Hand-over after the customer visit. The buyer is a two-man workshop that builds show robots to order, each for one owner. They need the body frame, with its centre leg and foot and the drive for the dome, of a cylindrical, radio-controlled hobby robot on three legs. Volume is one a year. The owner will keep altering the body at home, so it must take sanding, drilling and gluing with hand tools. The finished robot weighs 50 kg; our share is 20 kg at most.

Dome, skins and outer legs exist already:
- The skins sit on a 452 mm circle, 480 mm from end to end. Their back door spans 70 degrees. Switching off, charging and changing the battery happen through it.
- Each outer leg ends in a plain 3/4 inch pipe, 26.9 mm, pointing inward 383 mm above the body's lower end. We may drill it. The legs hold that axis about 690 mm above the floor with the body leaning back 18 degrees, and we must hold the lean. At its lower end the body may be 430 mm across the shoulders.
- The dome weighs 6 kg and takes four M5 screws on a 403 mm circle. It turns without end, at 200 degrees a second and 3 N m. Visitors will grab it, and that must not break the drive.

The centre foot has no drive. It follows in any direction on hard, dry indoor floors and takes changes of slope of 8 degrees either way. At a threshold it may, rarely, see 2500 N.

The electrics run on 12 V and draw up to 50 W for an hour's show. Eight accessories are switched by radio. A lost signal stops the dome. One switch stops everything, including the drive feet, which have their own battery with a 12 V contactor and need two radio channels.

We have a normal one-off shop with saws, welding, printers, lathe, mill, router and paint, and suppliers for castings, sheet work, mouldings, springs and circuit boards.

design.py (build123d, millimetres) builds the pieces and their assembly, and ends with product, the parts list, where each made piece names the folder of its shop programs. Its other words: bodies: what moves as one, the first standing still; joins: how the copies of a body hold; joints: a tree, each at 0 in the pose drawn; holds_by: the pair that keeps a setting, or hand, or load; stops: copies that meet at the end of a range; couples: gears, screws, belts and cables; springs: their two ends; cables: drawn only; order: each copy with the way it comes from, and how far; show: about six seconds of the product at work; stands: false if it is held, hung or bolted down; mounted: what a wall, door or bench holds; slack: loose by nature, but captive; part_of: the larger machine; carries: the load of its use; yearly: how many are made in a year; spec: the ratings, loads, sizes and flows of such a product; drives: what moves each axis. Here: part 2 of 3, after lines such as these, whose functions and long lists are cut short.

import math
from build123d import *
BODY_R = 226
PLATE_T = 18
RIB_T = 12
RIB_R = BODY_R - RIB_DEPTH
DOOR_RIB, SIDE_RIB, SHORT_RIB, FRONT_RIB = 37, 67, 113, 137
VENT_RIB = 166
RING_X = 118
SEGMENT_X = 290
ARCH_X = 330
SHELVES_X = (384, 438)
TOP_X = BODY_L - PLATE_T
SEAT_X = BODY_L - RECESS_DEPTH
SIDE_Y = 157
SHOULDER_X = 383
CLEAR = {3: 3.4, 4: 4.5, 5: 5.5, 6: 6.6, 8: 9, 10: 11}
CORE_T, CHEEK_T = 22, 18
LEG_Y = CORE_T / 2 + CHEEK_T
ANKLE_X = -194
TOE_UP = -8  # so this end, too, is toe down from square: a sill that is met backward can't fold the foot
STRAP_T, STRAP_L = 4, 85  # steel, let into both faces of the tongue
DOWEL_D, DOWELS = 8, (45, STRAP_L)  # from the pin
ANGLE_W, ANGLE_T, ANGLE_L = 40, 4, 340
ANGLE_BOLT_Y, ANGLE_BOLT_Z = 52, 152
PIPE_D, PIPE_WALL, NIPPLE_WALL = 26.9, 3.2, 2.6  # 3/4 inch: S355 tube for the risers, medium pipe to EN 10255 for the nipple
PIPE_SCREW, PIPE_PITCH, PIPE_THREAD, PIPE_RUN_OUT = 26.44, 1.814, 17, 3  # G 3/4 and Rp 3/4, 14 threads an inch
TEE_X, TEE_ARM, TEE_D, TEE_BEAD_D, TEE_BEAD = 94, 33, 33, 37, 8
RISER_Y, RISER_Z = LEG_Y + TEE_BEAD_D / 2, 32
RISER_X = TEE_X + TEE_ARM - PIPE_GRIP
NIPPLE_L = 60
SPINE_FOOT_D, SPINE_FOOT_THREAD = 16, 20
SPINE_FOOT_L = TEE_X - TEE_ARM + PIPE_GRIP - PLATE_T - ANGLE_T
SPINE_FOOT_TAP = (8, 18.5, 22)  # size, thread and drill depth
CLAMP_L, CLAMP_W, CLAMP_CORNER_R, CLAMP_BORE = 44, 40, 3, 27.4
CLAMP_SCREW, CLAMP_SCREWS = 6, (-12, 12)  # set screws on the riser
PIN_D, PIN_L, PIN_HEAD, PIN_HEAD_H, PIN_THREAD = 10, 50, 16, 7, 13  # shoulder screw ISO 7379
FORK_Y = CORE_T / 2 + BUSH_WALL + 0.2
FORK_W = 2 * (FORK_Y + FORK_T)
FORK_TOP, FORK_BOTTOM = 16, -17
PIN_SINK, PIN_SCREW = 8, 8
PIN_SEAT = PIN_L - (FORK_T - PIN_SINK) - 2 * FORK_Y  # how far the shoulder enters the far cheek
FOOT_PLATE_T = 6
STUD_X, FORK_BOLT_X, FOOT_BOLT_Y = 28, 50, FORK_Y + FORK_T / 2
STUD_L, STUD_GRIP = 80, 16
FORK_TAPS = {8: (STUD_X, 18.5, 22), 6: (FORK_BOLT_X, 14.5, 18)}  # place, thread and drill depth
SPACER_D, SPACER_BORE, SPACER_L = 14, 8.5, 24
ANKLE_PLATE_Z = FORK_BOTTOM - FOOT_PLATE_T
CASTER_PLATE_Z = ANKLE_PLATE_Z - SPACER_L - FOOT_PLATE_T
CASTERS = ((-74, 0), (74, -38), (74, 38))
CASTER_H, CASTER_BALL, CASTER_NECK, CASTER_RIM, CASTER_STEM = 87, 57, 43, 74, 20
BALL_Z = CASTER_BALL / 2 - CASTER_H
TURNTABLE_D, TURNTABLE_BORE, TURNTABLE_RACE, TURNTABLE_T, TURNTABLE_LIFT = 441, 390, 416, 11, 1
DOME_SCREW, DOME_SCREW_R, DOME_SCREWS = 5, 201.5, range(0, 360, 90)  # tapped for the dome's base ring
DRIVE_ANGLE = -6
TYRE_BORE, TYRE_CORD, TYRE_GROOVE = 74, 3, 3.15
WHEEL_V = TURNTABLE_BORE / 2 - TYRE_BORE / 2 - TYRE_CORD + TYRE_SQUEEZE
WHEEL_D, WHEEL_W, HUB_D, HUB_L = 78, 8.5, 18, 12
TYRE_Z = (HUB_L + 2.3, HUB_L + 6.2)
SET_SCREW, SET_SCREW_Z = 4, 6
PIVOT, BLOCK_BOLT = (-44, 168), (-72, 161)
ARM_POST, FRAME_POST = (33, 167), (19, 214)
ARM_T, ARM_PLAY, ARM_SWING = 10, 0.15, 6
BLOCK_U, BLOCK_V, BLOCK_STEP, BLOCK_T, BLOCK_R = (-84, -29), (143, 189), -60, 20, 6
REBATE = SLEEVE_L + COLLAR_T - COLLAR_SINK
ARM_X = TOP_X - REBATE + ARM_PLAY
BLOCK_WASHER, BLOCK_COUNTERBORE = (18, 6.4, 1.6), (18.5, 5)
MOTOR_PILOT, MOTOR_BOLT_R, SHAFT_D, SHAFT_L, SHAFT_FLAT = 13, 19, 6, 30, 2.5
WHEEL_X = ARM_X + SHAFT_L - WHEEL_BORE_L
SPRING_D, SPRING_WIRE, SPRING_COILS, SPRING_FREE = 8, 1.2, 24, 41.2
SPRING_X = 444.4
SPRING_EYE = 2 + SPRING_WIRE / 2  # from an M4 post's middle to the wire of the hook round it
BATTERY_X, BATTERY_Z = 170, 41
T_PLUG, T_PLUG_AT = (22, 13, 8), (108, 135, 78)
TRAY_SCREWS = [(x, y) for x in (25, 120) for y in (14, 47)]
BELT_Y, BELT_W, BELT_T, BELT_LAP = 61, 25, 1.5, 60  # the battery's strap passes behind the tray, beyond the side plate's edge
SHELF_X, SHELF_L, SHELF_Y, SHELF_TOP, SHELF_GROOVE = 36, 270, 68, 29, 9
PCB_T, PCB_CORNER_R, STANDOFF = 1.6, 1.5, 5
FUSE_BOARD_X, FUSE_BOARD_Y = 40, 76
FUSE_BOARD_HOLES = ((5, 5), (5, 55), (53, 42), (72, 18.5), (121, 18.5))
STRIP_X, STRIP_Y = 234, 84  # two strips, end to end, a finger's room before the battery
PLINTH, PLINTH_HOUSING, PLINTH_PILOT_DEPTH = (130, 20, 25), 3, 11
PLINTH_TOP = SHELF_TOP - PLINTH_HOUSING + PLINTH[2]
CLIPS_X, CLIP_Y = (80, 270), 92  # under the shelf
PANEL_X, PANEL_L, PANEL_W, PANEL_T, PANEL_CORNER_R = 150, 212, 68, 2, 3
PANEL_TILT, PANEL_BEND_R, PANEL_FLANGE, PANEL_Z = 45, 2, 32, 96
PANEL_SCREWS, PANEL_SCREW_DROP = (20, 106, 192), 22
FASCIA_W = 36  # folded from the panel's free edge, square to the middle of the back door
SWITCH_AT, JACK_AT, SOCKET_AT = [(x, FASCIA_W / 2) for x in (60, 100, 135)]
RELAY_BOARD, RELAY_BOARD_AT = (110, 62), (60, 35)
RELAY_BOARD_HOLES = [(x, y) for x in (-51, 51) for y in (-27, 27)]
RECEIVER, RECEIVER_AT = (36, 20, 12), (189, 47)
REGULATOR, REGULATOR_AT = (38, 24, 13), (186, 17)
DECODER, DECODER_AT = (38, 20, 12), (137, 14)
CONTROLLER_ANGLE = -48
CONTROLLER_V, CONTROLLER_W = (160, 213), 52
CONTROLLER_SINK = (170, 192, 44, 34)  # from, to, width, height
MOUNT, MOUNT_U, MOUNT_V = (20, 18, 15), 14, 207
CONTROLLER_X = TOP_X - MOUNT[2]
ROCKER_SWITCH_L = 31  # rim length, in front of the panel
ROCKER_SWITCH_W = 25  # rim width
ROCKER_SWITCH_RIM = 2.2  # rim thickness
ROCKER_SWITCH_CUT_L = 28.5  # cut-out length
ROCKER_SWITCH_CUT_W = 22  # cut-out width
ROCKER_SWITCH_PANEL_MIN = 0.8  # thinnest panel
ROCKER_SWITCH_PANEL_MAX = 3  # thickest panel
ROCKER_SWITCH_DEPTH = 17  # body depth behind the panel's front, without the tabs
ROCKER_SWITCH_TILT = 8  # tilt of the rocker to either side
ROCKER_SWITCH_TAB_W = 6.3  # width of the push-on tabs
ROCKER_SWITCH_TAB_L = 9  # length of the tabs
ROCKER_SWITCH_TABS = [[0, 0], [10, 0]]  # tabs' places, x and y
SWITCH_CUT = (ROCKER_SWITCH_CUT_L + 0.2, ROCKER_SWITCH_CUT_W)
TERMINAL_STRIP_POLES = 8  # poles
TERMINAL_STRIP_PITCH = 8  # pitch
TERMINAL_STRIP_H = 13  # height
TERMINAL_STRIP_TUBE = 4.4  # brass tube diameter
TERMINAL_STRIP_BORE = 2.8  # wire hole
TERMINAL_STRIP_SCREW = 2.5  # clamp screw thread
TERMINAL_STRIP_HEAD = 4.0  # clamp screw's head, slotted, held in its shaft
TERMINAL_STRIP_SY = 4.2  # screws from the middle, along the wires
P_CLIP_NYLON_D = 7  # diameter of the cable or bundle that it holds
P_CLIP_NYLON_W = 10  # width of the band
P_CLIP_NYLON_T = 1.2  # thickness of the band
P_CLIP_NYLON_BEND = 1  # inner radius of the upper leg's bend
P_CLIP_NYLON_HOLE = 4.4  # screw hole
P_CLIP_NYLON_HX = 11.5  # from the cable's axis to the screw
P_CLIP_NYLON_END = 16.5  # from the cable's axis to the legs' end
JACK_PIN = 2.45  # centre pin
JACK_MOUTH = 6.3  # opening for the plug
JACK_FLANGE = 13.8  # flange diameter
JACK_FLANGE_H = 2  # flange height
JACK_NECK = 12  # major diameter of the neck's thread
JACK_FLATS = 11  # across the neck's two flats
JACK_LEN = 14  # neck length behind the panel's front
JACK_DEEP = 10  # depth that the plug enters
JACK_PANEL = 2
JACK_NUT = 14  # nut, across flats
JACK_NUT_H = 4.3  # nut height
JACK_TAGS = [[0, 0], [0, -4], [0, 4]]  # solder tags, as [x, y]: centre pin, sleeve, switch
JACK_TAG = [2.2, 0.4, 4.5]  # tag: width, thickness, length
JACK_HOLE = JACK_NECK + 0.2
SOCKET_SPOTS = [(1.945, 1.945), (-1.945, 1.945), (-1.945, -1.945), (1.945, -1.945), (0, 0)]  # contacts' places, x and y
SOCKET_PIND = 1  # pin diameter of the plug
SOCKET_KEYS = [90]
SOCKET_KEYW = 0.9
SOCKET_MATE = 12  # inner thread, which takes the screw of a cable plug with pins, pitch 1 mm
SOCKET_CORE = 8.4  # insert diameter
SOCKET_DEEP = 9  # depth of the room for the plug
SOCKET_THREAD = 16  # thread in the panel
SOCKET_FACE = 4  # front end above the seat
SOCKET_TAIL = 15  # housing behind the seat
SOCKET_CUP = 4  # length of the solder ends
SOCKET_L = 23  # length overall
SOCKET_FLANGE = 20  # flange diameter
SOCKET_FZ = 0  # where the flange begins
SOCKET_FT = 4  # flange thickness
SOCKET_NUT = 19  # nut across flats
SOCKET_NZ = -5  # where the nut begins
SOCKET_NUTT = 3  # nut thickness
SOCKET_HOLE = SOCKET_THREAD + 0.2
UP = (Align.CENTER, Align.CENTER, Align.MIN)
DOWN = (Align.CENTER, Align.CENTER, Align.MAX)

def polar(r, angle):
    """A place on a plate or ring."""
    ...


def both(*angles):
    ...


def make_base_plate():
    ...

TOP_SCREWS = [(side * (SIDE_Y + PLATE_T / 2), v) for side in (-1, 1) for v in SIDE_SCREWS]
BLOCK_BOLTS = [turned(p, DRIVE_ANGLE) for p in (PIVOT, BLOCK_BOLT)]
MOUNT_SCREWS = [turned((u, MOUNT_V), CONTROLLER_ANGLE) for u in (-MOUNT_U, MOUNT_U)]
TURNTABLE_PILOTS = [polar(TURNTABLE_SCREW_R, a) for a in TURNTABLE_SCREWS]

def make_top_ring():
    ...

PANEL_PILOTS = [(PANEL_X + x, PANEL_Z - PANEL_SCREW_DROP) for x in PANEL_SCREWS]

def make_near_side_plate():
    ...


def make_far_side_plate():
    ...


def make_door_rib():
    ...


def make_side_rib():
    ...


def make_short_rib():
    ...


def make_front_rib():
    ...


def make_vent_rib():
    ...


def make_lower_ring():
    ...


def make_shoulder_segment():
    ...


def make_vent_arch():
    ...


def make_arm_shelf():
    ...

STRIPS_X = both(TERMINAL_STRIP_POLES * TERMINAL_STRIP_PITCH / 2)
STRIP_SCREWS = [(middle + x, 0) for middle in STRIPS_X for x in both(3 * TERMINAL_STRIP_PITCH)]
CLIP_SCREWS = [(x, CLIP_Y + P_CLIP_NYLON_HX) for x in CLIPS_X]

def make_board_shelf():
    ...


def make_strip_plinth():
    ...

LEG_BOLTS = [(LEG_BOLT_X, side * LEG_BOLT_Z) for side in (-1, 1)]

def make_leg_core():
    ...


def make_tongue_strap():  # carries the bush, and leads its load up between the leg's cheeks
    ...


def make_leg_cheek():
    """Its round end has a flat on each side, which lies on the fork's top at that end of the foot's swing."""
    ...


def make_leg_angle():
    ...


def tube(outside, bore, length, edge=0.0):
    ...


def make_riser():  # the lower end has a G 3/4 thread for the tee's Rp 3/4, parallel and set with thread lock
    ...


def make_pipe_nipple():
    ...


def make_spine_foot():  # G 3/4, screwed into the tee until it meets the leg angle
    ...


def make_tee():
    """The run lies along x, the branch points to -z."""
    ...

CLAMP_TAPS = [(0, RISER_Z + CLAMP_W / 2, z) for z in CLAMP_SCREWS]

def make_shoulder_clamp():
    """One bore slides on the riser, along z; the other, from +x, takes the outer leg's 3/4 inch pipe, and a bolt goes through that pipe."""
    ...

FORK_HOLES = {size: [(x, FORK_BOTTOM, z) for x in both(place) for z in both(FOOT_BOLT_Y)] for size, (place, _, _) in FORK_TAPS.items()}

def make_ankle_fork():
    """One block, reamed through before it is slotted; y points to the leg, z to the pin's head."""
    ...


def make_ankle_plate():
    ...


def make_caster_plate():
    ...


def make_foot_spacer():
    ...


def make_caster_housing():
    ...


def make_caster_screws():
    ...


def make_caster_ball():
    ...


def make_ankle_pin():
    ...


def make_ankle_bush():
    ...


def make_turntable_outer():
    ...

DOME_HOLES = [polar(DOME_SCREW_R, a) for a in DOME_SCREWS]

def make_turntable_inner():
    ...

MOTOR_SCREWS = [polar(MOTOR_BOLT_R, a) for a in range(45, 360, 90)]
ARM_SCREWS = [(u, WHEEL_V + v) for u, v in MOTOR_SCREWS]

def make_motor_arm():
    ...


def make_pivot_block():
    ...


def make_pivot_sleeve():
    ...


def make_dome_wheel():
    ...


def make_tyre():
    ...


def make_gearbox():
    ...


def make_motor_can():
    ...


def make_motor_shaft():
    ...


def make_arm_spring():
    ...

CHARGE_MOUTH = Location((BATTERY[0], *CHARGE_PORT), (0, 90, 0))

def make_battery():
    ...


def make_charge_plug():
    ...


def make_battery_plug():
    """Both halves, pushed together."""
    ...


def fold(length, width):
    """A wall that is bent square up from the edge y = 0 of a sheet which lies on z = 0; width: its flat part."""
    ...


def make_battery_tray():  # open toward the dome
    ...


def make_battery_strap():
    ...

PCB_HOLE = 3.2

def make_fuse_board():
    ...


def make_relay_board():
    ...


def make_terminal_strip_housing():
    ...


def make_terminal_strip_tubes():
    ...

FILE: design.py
def make_terminal_strip_screws():
    tip = 1.2 + TERMINAL_STRIP_TUBE / 2 + TERMINAL_STRIP_BORE / 2
    with BuildPart() as screws:
        with GridLocations(TERMINAL_STRIP_PITCH, 1, TERMINAL_STRIP_POLES, 1):
            with Locations((0, -TERMINAL_STRIP_SY, tip), (0, TERMINAL_STRIP_SY, tip)):
                Cylinder(TERMINAL_STRIP_SCREW / 2, TERMINAL_STRIP_H - 1.5 - tip, align=(Align.CENTER, Align.CENTER, Align.MIN))
            with Locations((0, -TERMINAL_STRIP_SY, TERMINAL_STRIP_H - 1.5), (0, TERMINAL_STRIP_SY, TERMINAL_STRIP_H - 1.5)):
                Cylinder(TERMINAL_STRIP_HEAD / 2, 0.7 * TERMINAL_STRIP_SCREW, align=(Align.CENTER, Align.CENTER, Align.MAX))
                Box(TERMINAL_STRIP_HEAD + 1, 0.8, 1.8, mode=Mode.SUBTRACT)
    return screws.part


def make_p_clip_nylon_band():
    r, b = P_CLIP_NYLON_D / 2 + P_CLIP_NYLON_T / 2, P_CLIP_NYLON_BEND + P_CLIP_NYLON_T / 2  # to the middle of the band: the loop, the upper leg's bend
    zl, zu = r + P_CLIP_NYLON_T / 2, 1.5 * P_CLIP_NYLON_T + 0.2
    fall = math.asin((zl - zu - b) / (r + b))
    xb = (r + b) * math.cos(fall)
    deg = math.degrees(fall)
    with BuildPart() as band:
        with BuildLine(Plane.XZ) as path:
            Line((P_CLIP_NYLON_END, P_CLIP_NYLON_T / 2), (0, P_CLIP_NYLON_T / 2))
            CenterArc((0, zl), r, -90, -270 - deg)
            CenterArc((xb, zu + b), b, 180 - deg, 90 + deg)
            Line((xb, zu), (P_CLIP_NYLON_END, zu))
        with BuildSketch(Plane(origin=(P_CLIP_NYLON_END, 0, P_CLIP_NYLON_T / 2), x_dir=(0, 1, 0), z_dir=(-1, 0, 0))):
            Rectangle(P_CLIP_NYLON_W, P_CLIP_NYLON_T)
        sweep(path=path.line)
        with Locations((P_CLIP_NYLON_HX, 0)):
            Cylinder(P_CLIP_NYLON_HOLE / 2, 10, mode=Mode.SUBTRACT)
        fillet(band.edges().filter_by(Axis.Z).group_by(Axis.X)[-1], 0.4 * P_CLIP_NYLON_W)  # the legs' rounded ends
    return band.part


PANEL_BOARD_HOLES = [(RELAY_BOARD_AT[0] + x, RELAY_BOARD_AT[1] + y) for x, y in RELAY_BOARD_HOLES]
FLANGE = Pos(0, 0, -PANEL_BEND_R) * Rot(90 - PANEL_TILT, 0, 0) * Pos(0, 0, PANEL_BEND_R)  # the flange's plane, from the panel's
FASCIA = Pos(0, PANEL_W + PANEL_BEND_R + PANEL_T, -PANEL_BEND_R) * Rot(-90, 0, 0)  # and the fascia's front


def fascia_holes():
    with BuildSketch() as holes:
        with Locations(JACK_AT):
            Circle(JACK_HOLE / 2)
            Rectangle(JACK_HOLE + 1, JACK_FLATS + 0.2, mode=Mode.INTERSECT)
        with Locations(SOCKET_AT):
            Circle(SOCKET_HOLE / 2)
        with Locations(SWITCH_AT):
            Rectangle(*SWITCH_CUT)
    return holes.sketch


def make_electronics_panel():
    with BuildPart() as panel:
        with BuildSketch():
            Rectangle(PANEL_L, PANEL_W, align=Align.MIN)
            with Locations(*PANEL_BOARD_HOLES):
                Circle(CLEAR[3] / 2, mode=Mode.SUBTRACT)
        extrude(amount=PANEL_T)
        with Locations(Location((PANEL_L, PANEL_W, PANEL_T), (0, 180, 0))):
            add(fold(PANEL_L, FASCIA_W))
        with BuildSketch(Plane(FASCIA)):
            add(fascia_holes())
        extrude(amount=-PANEL_T, mode=Mode.SUBTRACT)
        with BuildSketch(Plane.XZ):
            Rectangle(PANEL_L, PANEL_T, align=Align.MIN)
        revolve(axis=Axis((0, 0, -PANEL_BEND_R), (1, 0, 0)), revolution_arc=90 - PANEL_TILT)
        with BuildSketch(Plane(FLANGE)) as flange:
            Rectangle(PANEL_L, PANEL_FLANGE, align=(Align.MIN, Align.MAX))
            fillet(flange.vertices().group_by(Axis.Y)[0], PANEL_CORNER_R)
            with Locations(*[(x, -PANEL_SCREW_DROP) for x in PANEL_SCREWS]):
                Circle(CLEAR[3] / 2, mode=Mode.SUBTRACT)
        extrude(amount=PANEL_T)
    return panel.part


def module(size):
    """A small circuit in a shrunk sleeve, open at both ends."""
    length, width, height = size
    with BuildPart() as sleeve:
        Box(*size, align=UP)
        fillet(sleeve.edges().filter_by(Axis.X), 3)
        with Locations((0, 0, height / 2)), GridLocations(length, 1, 2, 1):
            Box(4, width - 5, height - 5, mode=Mode.SUBTRACT)
    return sleeve.part


def make_controller_board():
    with BuildPart() as board:
        with Locations((0, sum(CONTROLLER_V) / 2)):
            Box(CONTROLLER_W, CONTROLLER_V[1] - CONTROLLER_V[0], PCB_T, align=DOWN)
        with Locations((0, CONTROLLER_V[0] + 4.5, -PCB_T)):  # terminals for supply and motor
            Box(32, 8, 10, align=DOWN)
        with Locations((0, CONTROLLER_V[0], -PCB_T - 5)), GridLocations(8, 1, 4, 1):
            Box(4, 6, 4, mode=Mode.SUBTRACT)
        with Locations((0, CONTROLLER_SINK[1] + 5, -PCB_T)):  # signal header
            Box(9, 4, 8, align=DOWN)
        with Locations((-MOUNT_U, MOUNT_V), (MOUNT_U, MOUNT_V)):
            Hole(PCB_HOLE / 2)
    return board.part


def make_controller_sink():
    start, end, width, height = CONTROLLER_SINK
    with BuildPart() as sink:
        with Locations((0, (start + end) / 2, -PCB_T)):
            Box(width, end - start, height, align=DOWN)
        with Locations((0, start, -PCB_T - 8)), GridLocations(6, 1, 7, 1):
            Box(3.5, 2 * (end - start - 3), height, align=DOWN, mode=Mode.SUBTRACT)
    return sink.part


def make_controller_mount():
    with BuildPart() as mount:
        with BuildSketch():
            RectangleRounded(*MOUNT[:2], 2)
        extrude(amount=MOUNT[2])
        Hole(CLEAR[3] / 2)
    return mount.part


def make_wire_nut():
    with BuildPart() as nut:
        Cone(6.2, 4.2, 26, align=UP)
        fillet(nut.edges().group_by(Axis.Z)[-1], 1.5)
        with Locations((0, 0, 8)), PolarLocations(4.6, 8):
            Cylinder(0.9, 15, align=UP)
        Cone(5, 2.5, 12, align=UP, mode=Mode.SUBTRACT)
    return nut.part


def make_rocker_switch_housing():
    with BuildPart() as housing:
        with Locations((0, 0, ROCKER_SWITCH_RIM / 2)):
            Box(ROCKER_SWITCH_L, ROCKER_SWITCH_W, ROCKER_SWITCH_RIM)
        fillet(housing.edges().filter_by(Axis.Z), 1)
        chamfer(housing.faces().sort_by(Axis.Z)[-1].edges(), 0.5)
        with Locations((0, 0, -ROCKER_SWITCH_DEPTH / 2)):
            Box(ROCKER_SWITCH_CUT_L - 0.3, ROCKER_SWITCH_CUT_W - 0.3, ROCKER_SWITCH_DEPTH)
        with BuildSketch(Plane.XZ):  # snap wedges at both ends; their slopes take every panel thickness
            end = ROCKER_SWITCH_CUT_L / 2 - 0.2
            Polygon((end, -ROCKER_SWITCH_PANEL_MIN), (end + 0.75, -ROCKER_SWITCH_PANEL_MAX - 0.4), (end, -ROCKER_SWITCH_DEPTH * 0.65), align=None)
            mirror(about=Plane.YZ)
        extrude(amount=ROCKER_SWITCH_CUT_W * 0.22, both=True)
        with Locations((0, 0, -2.5 - ROCKER_SWITCH_L / 10)):  # well for the rocker
            Box(ROCKER_SWITCH_CUT_L - 2.3, ROCKER_SWITCH_CUT_W - 1.7, ROCKER_SWITCH_L, align=(Align.CENTER, Align.CENTER, Align.MIN), mode=Mode.SUBTRACT)
        with Locations(Location((0, 0, ROCKER_SWITCH_RIM / 2), (90, 0, 0))):
            Cylinder(0.65, ROCKER_SWITCH_CUT_W - 0.8, mode=Mode.SUBTRACT)  # the rocker's pivots snap in here
        with Locations(*[(x, y, -ROCKER_SWITCH_DEPTH - ROCKER_SWITCH_TAB_L / 2) for x, y in ROCKER_SWITCH_TABS]):
            Box(0.8, ROCKER_SWITCH_TAB_W, ROCKER_SWITCH_TAB_L)
        with Locations(*[Location((x, y, -ROCKER_SWITCH_DEPTH - ROCKER_SWITCH_TAB_L * 0.6), (0, 90, 0)) for x, y in ROCKER_SWITCH_TABS]):
            Cylinder(ROCKER_SWITCH_TAB_W / 7, 2, mode=Mode.SUBTRACT)
    return housing.part


def make_rocker_switch_rocker():
    r, slope = ROCKER_SWITCH_CUT_L / 2 - 1.3, math.tan(math.radians(ROCKER_SWITCH_TILT))
    top = ROCKER_SWITCH_RIM / 2 + 0.3  # height of the V's bottom above the pivot
    with BuildPart() as level:
        with BuildSketch(Plane.XZ):
            Circle(r)
            Polygon((0, top), (r, top + r * slope), (r, -2), (-r, -2), (-r, top + r * slope), align=None, mode=Mode.INTERSECT)
        extrude(amount=ROCKER_SWITCH_CUT_W / 2 - 1, both=True)
        with Locations(Location((0, 0, 0), (90, 0, 0))):
            Cylinder(0.6, ROCKER_SWITCH_CUT_W - 0.9)
        with BuildSketch(Plane(Location((0.55 * r, 0, top + 0.55 * r * slope), (0, -ROCKER_SWITCH_TILT, 0)))):
            Rectangle(r * 0.4, 0.6)  # I: on
        extrude(amount=-0.2, mode=Mode.SUBTRACT)
        with BuildSketch(Plane(Location((-0.55 * r, 0, top + 0.55 * r * slope), (0, ROCKER_SWITCH_TILT, 0)))):
            Circle(r * 0.2)  # O: off
            Circle(r * 0.2 - 0.5, mode=Mode.SUBTRACT)
        extrude(amount=-0.2, mode=Mode.SUBTRACT)
    with BuildPart() as rocker:
        with Locations(Location((0, 0, ROCKER_SWITCH_RIM / 2), (0, -ROCKER_SWITCH_TILT, 0))):
            add(level.part)
    return rocker.part


def make_jack_body():
    with BuildPart() as body:
        Cylinder(JACK_NECK / 2, JACK_LEN, align=(Align.CENTER, Align.CENTER, Align.MAX))
        Box(JACK_NECK, JACK_FLATS, 2 * JACK_LEN, mode=Mode.INTERSECT)  # two flats keep it from turning
        Cylinder(JACK_FLANGE / 2, JACK_FLANGE_H, align=(Align.CENTER, Align.CENTER, Align.MIN))
        chamfer(body.edges().group_by(Axis.Z)[-1], 0.5)
        with Locations((0, 0, JACK_FLANGE_H)):
            Cylinder(JACK_MOUTH / 2, JACK_DEEP, align=(Align.CENTER, Align.CENTER, Align.MAX), mode=Mode.SUBTRACT)
    return body.part


def make_jack_metal():
    wide, thick, long = JACK_TAG
    with BuildPart() as metal:
        with Locations((0, 0, JACK_FLANGE_H - JACK_DEEP)):
            Cylinder(JACK_PIN / 2, JACK_DEEP - 1, align=(Align.CENTER, Align.CENTER, Align.MIN))
        fillet(metal.edges().group_by(Axis.Z)[-1], 0.3 * JACK_PIN)
        for x, y in JACK_TAGS:
            with Locations((x, y, -JACK_LEN - long / 2)):
                Box(wide, thick, long)
            with Locations(Location((x, y, -JACK_LEN - 0.65 * long), (90, 0, 0))):
                Cylinder(0.28 * wide, 2, mode=Mode.SUBTRACT)  # wire eye
    return metal.part


def make_jack_nut():
    with BuildPart() as nut:
        with BuildSketch(Plane.XY.offset(-JACK_PANEL)):
            RegularPolygon(JACK_NUT / 2, 6, major_radius=False, rotation=30)
            Circle(JACK_NECK / 2 + 0.02, mode=Mode.SUBTRACT)
        extrude(amount=-JACK_NUT_H)
    return nut.part


def make_socket_shell():
    with BuildPart() as shell:
        with Locations((0, 0, -SOCKET_TAIL)):
            Cylinder(SOCKET_THREAD / 2, SOCKET_TAIL + SOCKET_FACE, align=(Align.CENTER, Align.CENTER, Align.MIN))
        with Locations((0, 0, SOCKET_FZ)):
            Cylinder(SOCKET_FLANGE / 2, SOCKET_FT, align=(Align.CENTER, Align.CENTER, Align.MIN))
        chamfer(shell.faces().sort_by(Axis.Z)[-1].edges(), 0.4)
        Cylinder(SOCKET_MATE / 2, 3 * SOCKET_L, mode=Mode.SUBTRACT)
    return shell.part


def make_socket_insert():
    with BuildPart() as insert:
        with Locations((0, 0, -SOCKET_TAIL)):
            Cylinder(SOCKET_MATE / 2, SOCKET_TAIL + SOCKET_FACE - SOCKET_DEEP, align=(Align.CENTER, Align.CENTER, Align.MIN))
            Cylinder(SOCKET_CORE / 2, SOCKET_TAIL + SOCKET_FACE - 0.5, align=(Align.CENTER, Align.CENTER, Align.MIN))
        for turn in SOCKET_KEYS:  # keyways of the coding
            with Locations(Location((0, 0, SOCKET_FACE), (0, 0, turn)) * Location((SOCKET_CORE / 2, 0, 0))):
                Box(0.7, SOCKET_KEYW, 2 * SOCKET_DEEP, mode=Mode.SUBTRACT)
        with Locations(*SOCKET_SPOTS):
            Cylinder(SOCKET_PIND / 2 + 0.23, 3 * SOCKET_L, mode=Mode.SUBTRACT)
    return insert.part


def make_socket_contacts():
    with BuildPart() as contacts:
        with BuildSketch(Plane.XY.offset(-SOCKET_TAIL - SOCKET_CUP)):
            with Locations(*SOCKET_SPOTS):
                Circle(SOCKET_PIND / 2 + 0.2)
        extrude(amount=SOCKET_L - 0.8)
        for z, depth in ((SOCKET_FACE - 0.8, -SOCKET_DEEP), (-SOCKET_TAIL - SOCKET_CUP, SOCKET_CUP - 0.8)):  # for the plug's pins, and for the solder
            with BuildSketch(Plane.XY.offset(z)):
                with Locations(*SOCKET_SPOTS):
                    Circle(SOCKET_PIND / 2 + 0.02)
            extrude(amount=depth, mode=Mode.SUBTRACT)
    return contacts.part


def make_socket_nut():
    with BuildPart() as nut:
        with BuildSketch(Plane.XY.offset(SOCKET_NZ)):
            RegularPolygon(SOCKET_NUT / 2, 6, major_radius=False)
            Circle(SOCKET_THREAD / 2 + 0.04, mode=Mode.SUBTRACT)
        extrude(amount=SOCKET_NUTT)
    return nut.part


# ---- Standard fasteners ----
PITCH = {3: 0.5, 4: 0.7, 5: 0.8, 6: 1, 8: 1.25, 10: 1.5}
ACROSS_FLATS = {3: 5.5, 4: 7, 5: 8, 6: 10, 8: 13, 10: 16}
NUT_H = {3: 2.4, 4: 3.2, 5: 4.7, 6: 5.2, 8: 6.8, 10: 8.4}
LOCK_COLLAR = {3: 1.6, 4: 1.8, 6: 1.8, 8: 2.4, 10: 3}
KEY = {4: 2.5, 5: 3, 6: 4, 8: 5}


def screw(d, length, head, recess=None, point=0.0):
    """head: its half outline from the shank to the axis; recess: a key's size, or "cross"; point: the length of a sharp tip."""
    with BuildPart() as piece:
        with BuildSketch(Plane.XZ):
            tip = [(0.1 * d, -length), (d / 2, point - length)] if point else [(0.4 * d, -length), (d / 2, 0.1 * d - length)]
            Polygon((0, -length), *tip, *head, align=None)
        revolve(axis=Axis.Z)
        if recess:
            with BuildSketch(Plane.XY.offset(head[-1][1])):
                if recess == "cross":
                    Rectangle(d, d / 4)
                    Rectangle(d / 4, d)
                else:
                    RegularPolygon(recess / 2, 6, major_radius=False)
            extrude(amount=-0.35 * d, mode=Mode.SUBTRACT)
    return piece.part


def hexagon(d, height):
    with BuildPart() as piece:
        with BuildSketch():
            RegularPolygon(ACROSS_FLATS[d] / 2, 6, major_radius=False)
        extrude(amount=height)
        Cone(ACROSS_FLATS[d] / 2 + 1.7 * height, ACROSS_FLATS[d] / 2 - 0.1, height, align=UP, mode=Mode.INTERSECT)
    return piece.part


def rod(d, length, key=None):
    return screw(d, length, [(d / 2, 0), (0, 0)], key)


def hex_bolt(d, length):
    with BuildPart() as bolt:
        add(rod(d, length))
        add(hexagon(d, round(d * 2 / 3, 1)))
    return bolt.part


def cap_screw(d, length):
    head = ACROSS_FLATS[d] / 2
    return screw(d, length, [(d / 2, 0), (head, 0), (head, 0.9 * d), (0.9 * head, d), (0, d)], d - 1)


def sunk_screw(d, length):
    return screw(d, length, [(d / 2, -0.62 * d), (1.12 * d, 0), (0, 0)], KEY[d])


def button_screw(d, length):
    return screw(d, length, [(d / 2, 0), (0.875 * d, 0), (0.875 * d, 0.1 * d), (0.75 * d, 0.3 * d), (0.57 * d, 0.45 * d), (0.38 * d, 0.55 * d), (0, 0.55 * d)], KEY[d])


def pan_screw(d, length, point=0.0):
    return screw(d, length, [(d / 2, 0), (0.94 * d, 0), (0.94 * d, 0.45 * d), (0.6 * d, 0.8 * d), (0, 0.8 * d)], "cross", point)


def tapping_screw(d, length):
    return pan_screw(d, length, 0.8 * d)


def wood_screw(d, length):
    return screw(d, length, [(d / 2, -d / 2), (d, 0), (0, 0)], "cross", 1.2 * d)


def nut(d, lock=False):
    with BuildPart() as piece:
        add(hexagon(d, NUT_H[d]))
        if lock:
            with Locations((0, 0, NUT_H[d])):
                Cone(0.47 * ACROSS_FLATS[d], 0.4 * ACROSS_FLATS[d], LOCK_COLLAR[d], align=UP)
        Hole(d / 2)
    return piece.part


def dowel(d, length):
    with BuildPart() as pin:
        Cylinder(d / 2, length, align=UP)
        chamfer(pin.edges().filter_by(GeomType.CIRCLE), d / 10)
    return pin.part


# ---- Places, in body coordinates ----
BODY = Pos(0, 0, BODY_R)
FLIP = Rot(180, 0, 0)
TO_NEAR, TO_FAR = Rot(90, 0, 0), Rot(-90, 0, 0)  # z toward -y, and toward +y
FOOT = Pos(ANKLE_X, 0, 0) * Rot(0, 90 - TOE_UP, 0)
PANEL = Pos(PANEL_X, PANEL_T + PANEL_BEND_R - SIDE_Y, PANEL_Z) * Rot(PANEL_TILT, 0, 0) * Pos(0, 0, PANEL_BEND_R)
RELAYS = PANEL * Pos(*RELAY_BOARD_AT, PANEL_T + STANDOFF)
FUSES = Pos(FUSE_BOARD_X, FUSE_BOARD_Y, SHELF_TOP + STANDOFF)
SWITCH, JACK, SOCKET = [PANEL * FASCIA * Pos(*p) for p in (SWITCH_AT, JACK_AT, SOCKET_AT)]
TRAY = Pos(BATTERY_X, SIDE_Y, BATTERY_Z) * TO_NEAR
PACK = TRAY * Pos(0, 0, PANEL_T)
ON_PLINTH = Pos(STRIP_X, STRIP_Y, PLINTH_TOP)
STRIPS = [ON_PLINTH * Pos(x, 0) for x in STRIPS_X]
STRIP_WAY, STRIP_SEAT = 1.2 + TERMINAL_STRIP_TUBE / 2, 2 + TERMINAL_STRIP_TUBE  # heights of the wires and of the fixing screws' seats
SHELF_UNDER, CLIP_LEGS = SHELF_TOP - RIB_T, 2 * P_CLIP_NYLON_T + 0.2
WIRE_NUTS = (Location(Plane((126, 101, 85), z_dir=(2, -1, 0))), Location(Plane((119, 66, 85), z_dir=(-1, -6, 0))))


def across(x, point=(0, 0), angle=0):
    """A plane across the body at x, turned to an angle round it; its z points to the dome."""
    return Location(Plane.YZ.offset(x)) * Rot(0, 0, -angle) * Pos(*point)


def drive(x, point=(0, 0)):
    return across(x, point, DRIVE_ANGLE)


def rib_place(angle):
    return Rot(90 - angle, 0, 0) * Pos(0, RIB_R, -RIB_T / 2)


def spot(place, *point):
    return (place * Pos(*point)).position if point else place.position


def way(place, *direction):
    return tuple(round(v, 5) for v in spot(place, *direction) - place.position)


def world(point):
    return [round(v, 3) for v in Vector(point) + BODY.position]


def put(piece, *places):
    return [BODY * place * piece for place in places]


MOTOR = drive(ARM_X, (0, WHEEL_V))
SET_SCREW_INWARD = Rot(0, 0, -90)
WHEEL = drive(WHEEL_X, (0, WHEEL_V)) * SET_SCREW_INWARD
CONTROLLER = across(CONTROLLER_X, angle=CONTROLLER_ANGLE)
SPRING_WAY = (spot(drive(SPRING_X, FRAME_POST)) - spot(drive(SPRING_X, ARM_POST))).normalized()
SPRING = Location(Plane(spot(drive(SPRING_X, ARM_POST)) - (SPRING_EYE + 0.02) * SPRING_WAY, SPRING_WAY.cross(Vector(1, 0, 0)), SPRING_WAY))
POST_NUT_X = SPRING_X - SPRING_D / 2 - 0.2
STUDS = [(x, y) for x in both(STUD_X) for y in both(FOOT_BOLT_Y)]
ANGLE_BOLTS = [(y, z) for y in both(ANGLE_BOLT_Y) for z in both(ANGLE_BOLT_Z)]
SPINE = [(y, RISER_Z) for y in both(RISER_Y)]
CLAMPS = [across(SHOULDER_X, (-RISER_Y, 0)) * Rot(0, 180, 0), across(SHOULDER_X, (RISER_Y, 0))]
ANKLE_BOLTS = [FOOT * Pos(x, y, ANKLE_PLATE_Z) * FLIP for x in both(FORK_BOLT_X) for y in both(FOOT_BOLT_Y)]
BLOCK_SEAT_X = SEAT_X - BLOCK_COUNTERBORE[1]
CASTER_PLACES = [FOOT * Pos(*p, CASTER_PLATE_Z) for p in CASTERS]

if __name__ == "__main__":
    assembly = Compound(children=[
        *put(make_base_plate(), across(0)),  # Base plate
        *put(make_top_ring(), across(TOP_X)),  # Top ring
        *put(make_near_side_plate(), Pos(0, -SIDE_Y, 0) * TO_NEAR),  # Near side plate
        *put(make_far_side_plate(), Pos(0, SIDE_Y + PLATE_T, 0) * TO_NEAR),  # Far side plate
        *put(make_door_rib(), *map(rib_place, both(DOOR_RIB))),  # Door rib
        *put(make_side_rib(), *map(rib_place, both(SIDE_RIB))),  # Side rib
        *put(make_short_rib(), *map(rib_place, both(SHORT_RIB))),  # Short rib
        *put(make_front_rib(), *map(rib_place, both(FRONT_RIB))),  # Front rib
        *put(make_vent_rib(), *map(rib_place, both(VENT_RIB))),  # Vent rib
        *put(make_lower_ring(), across(RING_X)),  # Lower ring
        *put(make_shoulder_segment(), across(SEGMENT_X, angle=180), across(SEGMENT_X)),  # Shoulder segment
        *put(make_vent_arch(), across(ARCH_X)),  # Vent arch
        *put(make_arm_shelf(), *map(across, SHELVES_X)),  # Arm shelf
        *put(wood_screw(4, 30), *[across(SEAT_X - 0.2, p) for p in TOP_SCREWS]),  # Frame screw

        *put(make_leg_core(), Pos(0, CORE_T / 2, 0) * TO_NEAR),  # Leg core
        *put(make_leg_cheek(), Pos(0, -CORE_T / 2, 0) * TO_NEAR, Pos(0, LEG_Y, 0) * TO_NEAR),  # Leg cheek
        *put(make_tongue_strap(), Pos(ANKLE_X, STRAP_T - CORE_T / 2, 0) * TO_NEAR, Pos(ANKLE_X, CORE_T / 2 - STRAP_T, 0) * TO_FAR),  # Tongue strap
        *put(dowel(DOWEL_D, CORE_T), *[Pos(ANKLE_X + x, CORE_T / 2, 0) * TO_NEAR for x in DOWELS]),  # Strap dowel
        *put(make_ankle_bush(), Pos(ANKLE_X, -CORE_T / 2, 0) * TO_NEAR, Pos(ANKLE_X, CORE_T / 2, 0) * TO_FAR),  # Ankle bush
        *put(make_leg_angle(), *[Location(Plane((PLATE_T, s * LEG_Y, 0), (0, s, 0), (0, 0, -s))) for s in (-1, 1)]),  # Leg angle
        *put(tube(24, 8.4, 2), *[across(-2, p) for p in ANGLE_BOLTS]),  # Wide washer
        *put(button_screw(8, 35), *[across(-2, p) * FLIP for p in ANGLE_BOLTS]),  # Angle bolt
        *put(nut(8, True), *[across(PLATE_T + ANGLE_T, p) for p in ANGLE_BOLTS]),  # Angle nut
        *put(hex_bolt(8, 80), *[Pos(x, -LEG_Y - ANGLE_T, z) * TO_NEAR for x, z in LEG_BOLTS]),  # Leg bolt
        *put(nut(8, True), *[Pos(x, LEG_Y + ANGLE_T, z) * TO_FAR for x, z in LEG_BOLTS]),  # Leg nut
        *put(make_pipe_nipple(), Pos(TEE_X, NIPPLE_L / 2, RISER_Z) * TO_NEAR),  # Pipe nipple
        *put(make_tee(), Pos(TEE_X, -RISER_Y, RISER_Z) * TO_NEAR, Pos(TEE_X, RISER_Y, RISER_Z) * TO_FAR),  # Pipe tee
        *put(make_spine_foot(), *[across(PLATE_T + ANGLE_T, p) for p in SPINE]),  # Spine foot
        *put(button_screw(8, 20), *[across(PLATE_T, p) * FLIP for p in SPINE]),  # Spine screw, thread lock
        *put(make_riser(), *[across(RISER_X, p) for p in SPINE]),  # Riser
        *put(make_shoulder_clamp(), *CLAMPS),  # Shoulder clamp
        *put(rod(CLAMP_SCREW, 8, 3), *[Pos(SHOULDER_X + x, y, z + PIPE_D / 2 + 8) for y, z in SPINE for x in CLAMP_SCREWS]),  # Riser set screw
        *put(hex_bolt(10, 60), *[across(SHOULDER_X + CLAMP_L / 2, (y, 0)) for y in both(RISER_Y)]),  # Shoulder bolt
        *put(nut(10, True), *[across(SHOULDER_X - CLAMP_L / 2, (y, 0)) * FLIP for y in both(RISER_Y)]),  # Shoulder nut

        *put(make_ankle_fork(), FOOT * TO_NEAR),  # Ankle fork
        *put(make_ankle_pin(), FOOT * Pos(0, FORK_Y + PIN_SEAT, 0) * TO_NEAR),  # Ankle pin, thread lock
        *put(make_ankle_plate(), FOOT * Pos(0, 0, ANKLE_PLATE_Z)),  # Ankle plate
        *put(tube(12, 6.4, 1.6), *ANKLE_BOLTS),  # Ankle washer
        *put(cap_screw(6, 20), *[p * Pos(0, 0, 1.6) for p in ANKLE_BOLTS]),  # Ankle bolt, thread lock
        *put(rod(8, STUD_L), *[FOOT * Pos(*p, FORK_BOTTOM + STUD_GRIP) for p in STUDS]),  # Foot stud, thread lock
        *put(make_foot_spacer(), *[FOOT * Pos(*p, ANKLE_PLATE_Z - SPACER_L) for p in STUDS]),  # Foot spacer
        *put(make_caster_plate(), FOOT * Pos(0, 0, CASTER_PLATE_Z)),  # Caster plate
        *put(nut(8, True), *[FOOT * Pos(*p, CASTER_PLATE_Z) * FLIP for p in STUDS]),  # Stud nut
        *put(make_caster_housing(), *CASTER_PLACES),  # Caster housing
        *put(make_caster_screws(), *CASTER_PLACES),  # Caster rim screws
        *put(make_caster_ball(), *[p * Pos(0, 0, BALL_Z) for p in CASTER_PLACES]),  # Caster ball
        *put(nut(10, True), *[p * Pos(0, 0, FOOT_PLATE_T) for p in CASTER_PLACES]),  # Caster nut

        *put(make_turntable_outer(), across(SEAT_X)),  # Turntable outer ring
        *put(make_turntable_inner(), across(SEAT_X + TURNTABLE_LIFT)),  # Turntable inner ring
        *put(wood_screw(4, 20), *[across(SEAT_X + TURNTABLE_T, p) for p in TURNTABLE_PILOTS]),  # Turntable screw
        *put(make_motor_arm(), drive(ARM_X)),  # Motor arm
        *put(make_gearbox(), MOTOR),  # Dome gearbox
        *put(make_motor_can(), MOTOR),  # Dome motor
        *put(make_motor_shaft(), MOTOR * SET_SCREW_INWARD),  # Dome motor shaft
        *put(sunk_screw(4, 16), *[drive(ARM_X + ARM_T - 0.12, p) for p in ARM_SCREWS]),  # Motor screw, thread lock
        *put(make_dome_wheel(), WHEEL),  # Dome wheel
        *put(make_tyre(), *[WHEEL * Pos(0, 0, z) for z in TYRE_Z]),  # Tyre
        *put(rod(4, 6, 2), WHEEL * Pos(SHAFT_FLAT + 6, 0, SET_SCREW_Z) * Rot(0, 90, 0)),  # Wheel set screw, thread lock
        *put(make_pivot_block(), drive(TOP_X - BLOCK_T)),  # Pivot block
        *put(make_pivot_sleeve(), drive(TOP_X - REBATE, PIVOT)),  # Pivot sleeve
        *put(button_screw(6, 40), *[across(BLOCK_SEAT_X + BLOCK_WASHER[2], p) for p in BLOCK_BOLTS]),  # Block bolt
        *put(tube(*BLOCK_WASHER), *[across(BLOCK_SEAT_X, p) for p in BLOCK_BOLTS], *[across(TOP_X - BLOCK_T, p) * FLIP for p in BLOCK_BOLTS]),  # Block washer
        *put(nut(6, True), *[across(TOP_X - BLOCK_T - BLOCK_WASHER[2], p) * FLIP for p in BLOCK_BOLTS]),  # Block nut
        *put(sunk_screw(4, 30), drive(ARM_X + ARM_T - 0.12, ARM_POST)),  # Arm post
        *put(sunk_screw(4, 40), drive(SEAT_X - 0.12, FRAME_POST)),  # Frame post
        *put(tube(9, 4.3, 0.8), drive(TOP_X, FRAME_POST) * FLIP),  # Post washer
        *put(nut(4), drive(ARM_X, ARM_POST) * FLIP, drive(TOP_X - 0.8, FRAME_POST) * FLIP),  # Post nut, thread lock
        *put(nut(4, True), *[drive(POST_NUT_X, p) * FLIP for p in (ARM_POST, FRAME_POST)]),  # Spring nut
        *put(make_arm_spring(), SPRING),  # Arm spring

        *put(make_battery_tray(), TRAY),  # Battery tray
        *put(wood_screw(3, 16), *[PACK * Pos(*p) for p in TRAY_SCREWS]),  # Tray screw

        *put(make_battery(), PACK),  # Battery
        *put(make_battery_strap(), TRAY * Pos(0, BELT_Y)),  # Battery strap
        *put(make_battery_plug(), Pos(*T_PLUG_AT)),  # Battery plug
        *put(make_charge_plug(), PACK * CHARGE_MOUTH),  # Charge plug
        *put(make_board_shelf(), Pos(0, 0, SHELF_UNDER)),  # Board shelf
        *put(make_strip_plinth(), ON_PLINTH * Pos(0, 0, -PLINTH[2])),  # Strip plinth
        *put(make_fuse_board(), FUSES),  # Fuse board
        *put(tube(6, 3.2, STANDOFF), *[FUSES * Pos(*p, -STANDOFF) for p in FUSE_BOARD_HOLES], *[RELAYS * Pos(*p, -STANDOFF) for p in RELAY_BOARD_HOLES]),  # Board spacer
        *put(tapping_screw(2.9, 16), *[FUSES * Pos(*p, PCB_T) for p in FUSE_BOARD_HOLES]),  # Shelf screw
        *put(make_terminal_strip_housing(), *STRIPS),  # Terminal strip housing
        *put(make_terminal_strip_tubes(), *STRIPS),  # Terminal strip tubes
        *put(make_terminal_strip_screws(), *STRIPS),  # Terminal strip screws
        *put(tapping_screw(2.2, 16), *[ON_PLINTH * Pos(*p, STRIP_SEAT) for p in STRIP_SCREWS]),  # Strip screw
        *put(make_p_clip_nylon_band(), *[Pos(x, CLIP_Y, SHELF_UNDER) * Rot(0, 0, 90) * FLIP for x in CLIPS_X]),  # Cable clip
        *put(tube(9, 4.3, 0.8), *[Pos(*p, SHELF_UNDER - CLIP_LEGS) * FLIP for p in CLIP_SCREWS]),  # Clip washer
        *put(tapping_screw(3.9, 13), *[Pos(*p, SHELF_UNDER - CLIP_LEGS - 0.8) * FLIP for p in CLIP_SCREWS]),  # Clip screw
        *put(make_electronics_panel(), PANEL),  # Electronics panel
        *put(tapping_screw(2.9, 16), *[Pos(x, PANEL_T - SIDE_Y, z) * TO_FAR for x, z in PANEL_PILOTS]),  # Panel screw
        *put(make_relay_board(), RELAYS),  # Relay board
        *put(pan_screw(3, 14), *[RELAYS * Pos(*p, PCB_T) for p in RELAY_BOARD_HOLES]),  # Board screw
        *put(nut(3, True), *[PANEL * Pos(*p) * FLIP for p in PANEL_BOARD_HOLES]),  # Board nut
        *put(module(RECEIVER), PANEL * Pos(*RECEIVER_AT, PANEL_T)),  # Receiver
        *put(module(REGULATOR), PANEL * Pos(*REGULATOR_AT, PANEL_T)),  # Regulator
        *put(module(DECODER), PANEL * Pos(*DECODER_AT, PANEL_T)),  # Switch decoder
        *put(make_rocker_switch_housing(), SWITCH),  # Master switch
        *put(make_rocker_switch_rocker(), SWITCH),  # Master switch rocker
        *put(make_jack_body(), JACK),  # Charge jack
        *put(make_jack_metal(), JACK),  # Charge jack contacts
        *put(make_jack_nut(), JACK),  # Charge jack nut
        *put(make_socket_shell(), SOCKET),  # Drive socket
        *put(make_socket_insert(), SOCKET),  # Drive socket insert
        *put(make_socket_contacts(), SOCKET),  # Drive socket contacts
        *put(make_socket_nut(), SOCKET),  # Drive socket nut
        *put(make_controller_board(), CONTROLLER),  # Dome controller
        *put(make_controller_sink(), CONTROLLER),  # Controller heat sink
        *put(make_controller_mount(), *[CONTROLLER * Pos(u, MOUNT_V) for u in both(MOUNT_U)]),  # Controller mount
        *put(tapping_screw(2.9, 25), *[across(CONTROLLER_X - PCB_T, p) * FLIP for p in MOUNT_SCREWS]),  # Controller screw
        *put(make_wire_nut(), *WIRE_NUTS),  # Wire nut
    ])

# ---- The product ----
def copies(piece, count=None, *more):
    """copies("Pin", 3) names the first three; copies("Pin", 2, 4) the second to the fourth."""
    first, last = (count, more[0]) if more else (1, count or 1)
    return [f"{piece}-{k}" for k in range(first, last + 1)]


def made(material, finish, **more):
    return {"material": material, "finish": finish, **more}


def unit(name, material, finish, grams, *threads):
    return {"bought": name, "material": material, "finish": finish, "grams": grams, **({"threads": list(threads)} if threads else {})}


def thread(male, d, start, end, pitch=None):
    return {"male": male, "d": d, "pitch": pitch or PITCH.get(d, PIPE_PITCH), "from": list(start), "to": list(end)}


BARE, WHITE = made("plywood", "plywood"), made("plywood", "white paint")
BLACK_METAL = made("aluminium 6061-T6", "black paint")
BLACK_STEEL = made("mild steel S235", "blackened steel")
FORK_THREADS = [thread(False, size, (x, y, z), (x, y + deep, z)) for size, (_, deep, _) in FORK_TAPS.items() for x, y, z in FORK_HOLES[size]]
MADE = {
    "Base plate": BARE, "Top ring": BARE, "Near side plate": BARE, "Far side plate": BARE,
    "Door rib": WHITE, "Side rib": WHITE, "Short rib": BARE, "Front rib": WHITE, "Vent rib": WHITE,
    "Lower ring": BARE, "Shoulder segment": BARE, "Vent arch": BARE, "Arm shelf": BARE, "Board shelf": BARE, "Strip plinth": BARE,
    "Leg core": BARE, "Leg cheek": BARE, "Tongue strap": made("mild steel S235", "#cfae78 paint"),
    "Leg angle": made("mild steel S235", "#4a3228 paint"),
    "Riser": {**made("steel S355", "blackened steel"), "threads": [thread(True, PIPE_SCREW, (0, 0, 0), (0, 0, PIPE_THREAD))]},
    "Spine foot": {**BLACK_STEEL, "threads": [thread(True, PIPE_SCREW, (0, 0, SPINE_FOOT_L), (0, 0, SPINE_FOOT_L - SPINE_FOOT_THREAD)),
                                              thread(False, SPINE_FOOT_TAP[0], (0, 0, 0), (0, 0, SPINE_FOOT_TAP[1]))]},
    "Shoulder clamp": {**BLACK_STEEL, "threads": [thread(False, CLAMP_SCREW, (x, y, z), (x, RISER_Z + CLAMP_BORE / 2, z)) for x, y, z in CLAMP_TAPS]},
    "Ankle fork": {**BLACK_METAL, "threads": [*FORK_THREADS, thread(False, PIN_SCREW, (0, 0, -FORK_Y - PIN_SEAT), (0, 0, -FORK_W / 2))]},
    "Ankle plate": BLACK_METAL, "Caster plate": BLACK_METAL,
    "Foot spacer": made("aluminium 6061-T6", "aluminium"),
    "Motor arm": made("acetal (POM)", "white plastic"), "Pivot block": made("acetal (POM)", "white plastic"),
    "Pivot sleeve": made("brass C360", "brass"),
    "Dome wheel": made("aluminium 6061-T6", "aluminium", threads=[thread(False, SET_SCREW, (SHAFT_D / 2, 0, SET_SCREW_Z), (HUB_D / 2, 0, SET_SCREW_Z))]),
    "Arm spring": made("spring steel", "zinc steel"),
    "Electronics panel": made("aluminium 5052-H32", "#2e2e30 paint"), "Battery tray": made("aluminium 5052-H32", "black paint"),
    "Controller mount": made("acetal (POM)", "black plastic"),
    "Fuse board": made("FR4", "#2f7d55 plastic"), "Relay board": made("FR4", "#2f7d55 plastic"),
}
STANDARD = {
    "Frame screw": "WOOD 4x30", "Turntable screw": "WOOD 4x20", "Angle nut": "ISO7040 M8",
    "Leg bolt": "ISO4017 M8x80", "Leg nut": "ISO7040 M8", "Spine screw, thread lock": "ISO7380 M8x20",
    "Strap dowel": f"ISO2338 {DOWEL_D}x{CORE_T}", "Riser set screw": "ISO4026 M6x8", "Ankle washer": "ISO7089 M6",
    "Foot stud, thread lock": f"ROD M8x{STUD_L}", "Stud nut": "ISO7040 M8", "Caster nut": "ISO7040 M10",
    "Motor screw, thread lock": "ISO10642 M4x16", "Wheel set screw, thread lock": "ISO4026 M4x6",
    "Tyre": f"ORING {TYRE_BORE}x{TYRE_CORD}", "Block bolt": "ISO7380 M6x40", "Block nut": "ISO7040 M6",
    "Arm post": "ISO10642 M4x30", "Frame post": "ISO10642 M4x40", "Post washer": "ISO7089 M4", "Post nut, thread lock": "ISO4032 M4", "Spring nut": "ISO10511 M4",
    "Tray screw": "WOOD 3x16", "Shelf screw": "TAPPING 2.9x16", "Strip screw": "TAPPING 2.2x16",
    "Clip washer": "ISO7089 M4", "Clip screw": "TAPPING 3.9x13", "Panel screw": "TAPPING 2.9x16",
    "Board screw": "ISO7045 M3x14", "Board nut": "ISO10511 M3", "Controller screw": "TAPPING 2.9x25",
}
GEAR_MOTOR = "brushed gear motor 51 mm, 12 V, 3.5 A, 200 rpm, 1.1 N m, 19.7:1 gearbox, with suppression capacitors"
CASTER = "ball castor with stem 57, M10 x 20, nylon ball, 100 kg"
TURNTABLE = "turntable ball bearing 441 x 390 x 12, aluminium, 150 kg"
DOME_CONTROLLER = "radio-control motor speed controller 10 A, 6 to 24 V, reversing, adjustable current limit, neutral on lost signal"
MASTER_SWITCH = "rectangular rocker switch 31 x 25, cut-out 28.5 x 22, 1-pole, 16 A"
CHARGE_JACK = "DC barrel socket, panel 5.5 x 2.5, M12, 24 V 5 A"
DRIVE_SOCKET = "circular connector M12 A, 5 pins, panel, front mount, 60 V, 4 A"
STRIP = "terminal strip, 8 poles, 2.5 mm2, 450 V, 24 A"
UNITS = {
    "Angle bolt": {"bought": "ISO7380 M8x35", "finish": "zinc steel"},
    "Ankle bolt, thread lock": {"bought": "ISO4762 M6x20", "finish": "zinc steel"},
    "Shoulder bolt": {"bought": "ISO4017 M10x60", "finish": "blackened steel"},
    "Shoulder nut": {"bought": "ISO7040 M10", "finish": "blackened steel"},
    "Ankle bush": unit("flanged composite bush 10 x 12 x 9, flange 18", "mild steel strip with sintered bronze and PTFE lining", "tin-plated steel", 3.4),
    "Ankle pin, thread lock": unit("shoulder screw 10 x 50, M8, ISO 7379, 12.9", "alloy steel 12.9", "blackened steel", 45, thread(True, PIN_SCREW, (0, 0, -2.8), (0, 0, -PIN_THREAD))),
    "Wide washer": unit("large or penny washer ISO7093 M8, 24 x 2, zinc steel", "mild steel", "zinc steel", 6.2),
    "Pipe nipple": unit("black barrel nipple 3/4 inch x 60", "mild steel", "blackened steel", 90,
                        thread(True, PIPE_SCREW, (0, 0, 0), (0, 0, PIPE_THREAD)), thread(True, PIPE_SCREW, (0, 0, NIPPLE_L), (0, 0, NIPPLE_L - PIPE_THREAD))),
    "Pipe tee": unit("black malleable iron pipe tee 3/4 inch", "cast iron", "#47474c paint", 230,
                     *[thread(False, PIPE_SCREW, Vector(w) * TEE_ARM, Vector(w) * (TEE_ARM - PIPE_THREAD)) for w in ((1, 0, 0), (-1, 0, 0), (0, 0, -1))]),
    "Block washer": unit("large or penny washer ISO7093 M6, 18 x 1.6, zinc steel", "mild steel", "zinc steel", 2.79),
    "Caster housing": unit(CASTER, "pa6", "#2c2c30 plastic", 240, thread(True, 10, (0, 0, 0), (0, 0, CASTER_STEM))),
    "Caster rim screws": unit(CASTER, "mild steel", "zinc steel", 2.2),
    "Caster ball": unit(CASTER, "pa6", "#3a3a3c plastic", 110),
    "Turntable outer ring": unit(TURNTABLE, "aluminium", "aluminium", 500),
    "Turntable inner ring": unit(TURNTABLE, "aluminium", "aluminium", 480, *[thread(False, DOME_SCREW, (*p, TURNTABLE_T), (*p, 0)) for p in DOME_HOLES]),
    "Dome gearbox": unit(GEAR_MOTOR, "mild steel", "#8a5a26 paint", 230, *[thread(False, 4, (*p, 0), (*p, -9)) for p in MOTOR_SCREWS]),
    "Dome motor": unit(GEAR_MOTOR, "mild steel", "#6f6d4c paint", 370),
    "Dome motor shaft": unit(GEAR_MOTOR, "hardened steel", "steel", 8),
    "Battery": unit("LiFePO4 battery pack 12 V 6 Ah, 147 x 107 x 38, with protection, thermistor and a charging socket fused at 3 A", "ABS", "#121412 plastic", 850),
    "Battery strap": unit("hook-and-loop strap 25 x 450", "fabric", "black fabric", 10),
    "Battery plug": unit("T-plug pair, 2 poles, keyed, 30 A", "pa66", "#c0202a plastic", 5),
    "Charge plug": unit("DC barrel plug 5.5 x 2.5, 24 V 5 A", "PVC", "black plastic", 3),
    "Board spacer": unit("round spacer M3 x 5, bore 3.2, outside 6, nylon", "pa6", "natural white nylon", 0.12),
    "Terminal strip housing": unit(STRIP, "pa6", "#5fae78 plastic", 7),
    "Terminal strip tubes": unit(STRIP, "brass", "brass", 7.7),
    "Terminal strip screws": unit(STRIP, "zinc steel", "zinc steel", 3),
    "Cable clip": {**unit("nylon P-clip 7 mm, 10 wide, M4, black", "pa6", "black plastic", 0.7), "flexible": True},
    "Receiver": unit("2.4 GHz radio-control receiver, 6 channels, 5 V, fail-safe", "PVC", "#4cb474 plastic", 12),
    "Regulator": unit("switching regulator 12 V to 5 V, 3 A", "PVC", "#2f7fd0 plastic", 18),
    "Switch decoder": unit("radio-control switch decoder, 5 V, 8 isolated switches to 24 V", "PVC", "#d8261c plastic", 10),
    "Master switch": unit(MASTER_SWITCH, "pa66", "black plastic", 9.4),
    "Master switch rocker": unit(MASTER_SWITCH, "pa66", "black plastic", 3.1),
    "Charge jack": unit(CHARGE_JACK, "pa6, glass-filled", "black plastic", 2.01, thread(True, JACK_NECK, (0, 0, -JACK_LEN), (0, 0, 0), 1)),
    "Charge jack contacts": unit(CHARGE_JACK, "brass, nickel-plated", "nickel", 0.55),
    "Charge jack nut": unit(CHARGE_JACK, "brass, nickel-plated", "nickel", 2.07, thread(False, JACK_NECK, (0, 0, -PANEL_T - JACK_NUT_H), (0, 0, -PANEL_T), 1)),
    "Drive socket": unit(DRIVE_SOCKET, "brass, nickel plated", "nickel", 18, thread(True, SOCKET_THREAD, (0, 0, -SOCKET_TAIL), (0, 0, 0), 1.5),
                         thread(False, SOCKET_MATE, (0, 0, SOCKET_FACE - SOCKET_DEEP), (0, 0, SOCKET_FACE), 1)),
    "Drive socket insert": unit(DRIVE_SOCKET, "pa66", "black plastic", 2),
    "Drive socket contacts": unit(DRIVE_SOCKET, "brass, gold plated", "gold", 0.96),
    "Drive socket nut": unit(DRIVE_SOCKET, "brass, nickel plated", "nickel", 2.8, thread(False, SOCKET_THREAD, (0, 0, SOCKET_NZ), (0, 0, SOCKET_NZ + SOCKET_NUTT), 1.5)),
    "Dome controller": unit(DOME_CONTROLLER, "FR4", "#1f4f86 plastic", 22),
    "Controller heat sink": unit(DOME_CONTROLLER, "aluminium", "#5a5654 paint", 45),
    "Wire nut": unit("twist-on wire connector, orange, 2 x 1.5 mm2, 15 A", "PP", "#f47a28 plastic", 2),
}

RIBS = {"Door rib": DOOR_RIB, "Side rib": SIDE_RIB, "Short rib": SHORT_RIB, "Front rib": FRONT_RIB, "Vent rib": VENT_RIB}
SIDES = ["Near side plate-1", "Far side plate-1"]
GLUED = [
    *[(r, plate) for name in RIBS for r in copies(name, 2) for plate in ("Base plate-1", "Lower ring-1")],
    *[(r, "Top ring-1") for name in ("Door rib", "Side rib", "Front rib") for r in copies(name, 2)],
    *[(side, plate) for side in SIDES for plate in ("Base plate-1", "Lower ring-1", "Top ring-1")],
    *[(f"Shoulder segment-{k}", other) for k in (1, 2) for other in (f"Side rib-{k}", f"Short rib-{k}", SIDES[k - 1])],
    *[(r, "Vent arch-1") for name in ("Front rib", "Vent rib") for r in copies(name, 2)],
    *[(r, shelf) for r in copies("Front rib", 2) for shelf in copies("Arm shelf", 2)],
    *[(piece, "Leg core-1") for piece in (*copies("Leg cheek", 2), *copies("Tongue strap", 2), "Pipe nipple-1")],  # the steel in epoxy
    *zip(copies("Tongue strap", 2), copies("Leg cheek", 2)),
    ("Board shelf-1", "Far side plate-1"), ("Strip plinth-1", "Board shelf-1"),
    *[(f"{name}-1", "Electronics panel-1") for name in ("Receiver", "Regulator", "Switch decoder")],  # on mounting tape, which peels off
]
PRESSED = [*zip(copies("Ankle bush", 2), copies("Tongue strap", 2)), *[(pin, strap) for pin in copies("Strap dowel", 2) for strap in copies("Tongue strap", 2)],
           ("Charge plug-1", "Battery-1"), ("Drive socket insert-1", "Drive socket-1")]


def step(names, direction, travel):
    return {"put": [names] if isinstance(names, str) else names, "from": list(direction), "travel": travel}


def path(names, *moves):
    return {"put": [names] if isinstance(names, str) else names, "path": [list(m) for m in moves]}


def rib_steps(*names):
    return [step(r, (0, *polar(-1, a)), 40) for name in names for r, a in zip(copies(name, 2), both(RIBS[name]))]


TOP, BOTTOM, NEAR, FAR, BACK, FRONT = (1, 0, 0), (-1, 0, 0), (0, -1, 0), (0, 1, 0), (0, 0, 1), (0, 0, -1)
FOOT_UP, FOOT_DOWN = way(FOOT, 0, 0, 1), way(FOOT, 0, 0, -1)
PANEL_UP, PANEL_DOWN = way(PANEL, 0, 0, 1), way(PANEL, 0, 0, -1)
FASCIA_UP, FASCIA_DOWN = way(SWITCH, 0, 0, 1), way(SWITCH, 0, 0, -1)
# The cables are left out of the order: the six at the fuse board's lower end go in with that board, the rest last
# The spring is stretched onto its posts, and a hand holds the arm back while the turntable and the wheel go on
ORDER = [
    {"put": ["Base plate-1"]},
    *[{"group": f"strap {k}", "steps": [{"put": [f"Tongue strap-{k}"]}, step(f"Ankle bush-{k}", side, 15)]} for k, side in ((1, NEAR), (2, FAR))],
    {"group": "leg", "steps": [
        {"put": ["Leg core-1"]}, step("@strap 1", NEAR, 20), step("@strap 2", FAR, 20), step(copies("Strap dowel", 2), NEAR, 30),
        step("Leg cheek-1", NEAR, 30), step("Leg cheek-2", FAR, 30),
        step("Pipe nipple-1", NEAR, 70), step("Pipe tee-1", NEAR, 30), step("Pipe tee-2", FAR, 30), step(copies("Spine foot", 2), BOTTOM, 30),
        path("Leg angle-1", (-45, 0, 0), (0, -60, 0)), path("Leg angle-2", (-45, 0, 0), (0, 60, 0)),
        step(copies("Leg bolt", 2), NEAR, 90), step(copies("Leg nut", 2), FAR, 30), step(copies("Spine screw, thread lock", 2), BOTTOM, 30)]},
    step("@leg", TOP, 240),
    step(copies("Wide washer", 4), BOTTOM, 20), step(copies("Angle bolt", 4), BOTTOM, 50), step(copies("Angle nut", 4), TOP, 50),

    {"group": "cage", "steps": [
        {"put": ["Lower ring-1"]}, *rib_steps("Door rib", "Side rib", "Short rib", "Front rib"),
        step("Vent arch-1", FRONT, 80), *rib_steps("Vent rib"), step(copies("Arm shelf", 2), FRONT, 80)]},
    step("@cage", TOP, 140),
    {"group": "far side", "steps": [
        {"put": ["Far side plate-1"]}, step("Battery tray-1", NEAR, 20), step(copies("Tray screw", 4), NEAR, 50),
        step("Board shelf-1", NEAR, 20), step("Strip plinth-1", BACK, 130),
        step(copies("Board spacer", 5), BACK, 80), step("Fuse board-1", BACK, 80), step(copies("Shelf screw", 5), BACK, 90),
        *[step([f"Terminal strip {part}-{k}" for part in ("housing", "tubes", "screws")], BACK, 80) for k in (1, 2)], step(copies("Strip screw", 4), BACK, 90),
        *[step(copies(name, 2), FRONT, 100) for name in ("Cable clip", "Clip washer", "Clip screw")]]},
    step("Near side plate-1", TOP, 480), step("@far side", TOP, 480),
    step("Shoulder segment-1", NEAR, 60), step("Shoulder segment-2", FAR, 60),
    step("Top ring-1", TOP, 30), step(copies("Frame screw", 4), TOP, 45),
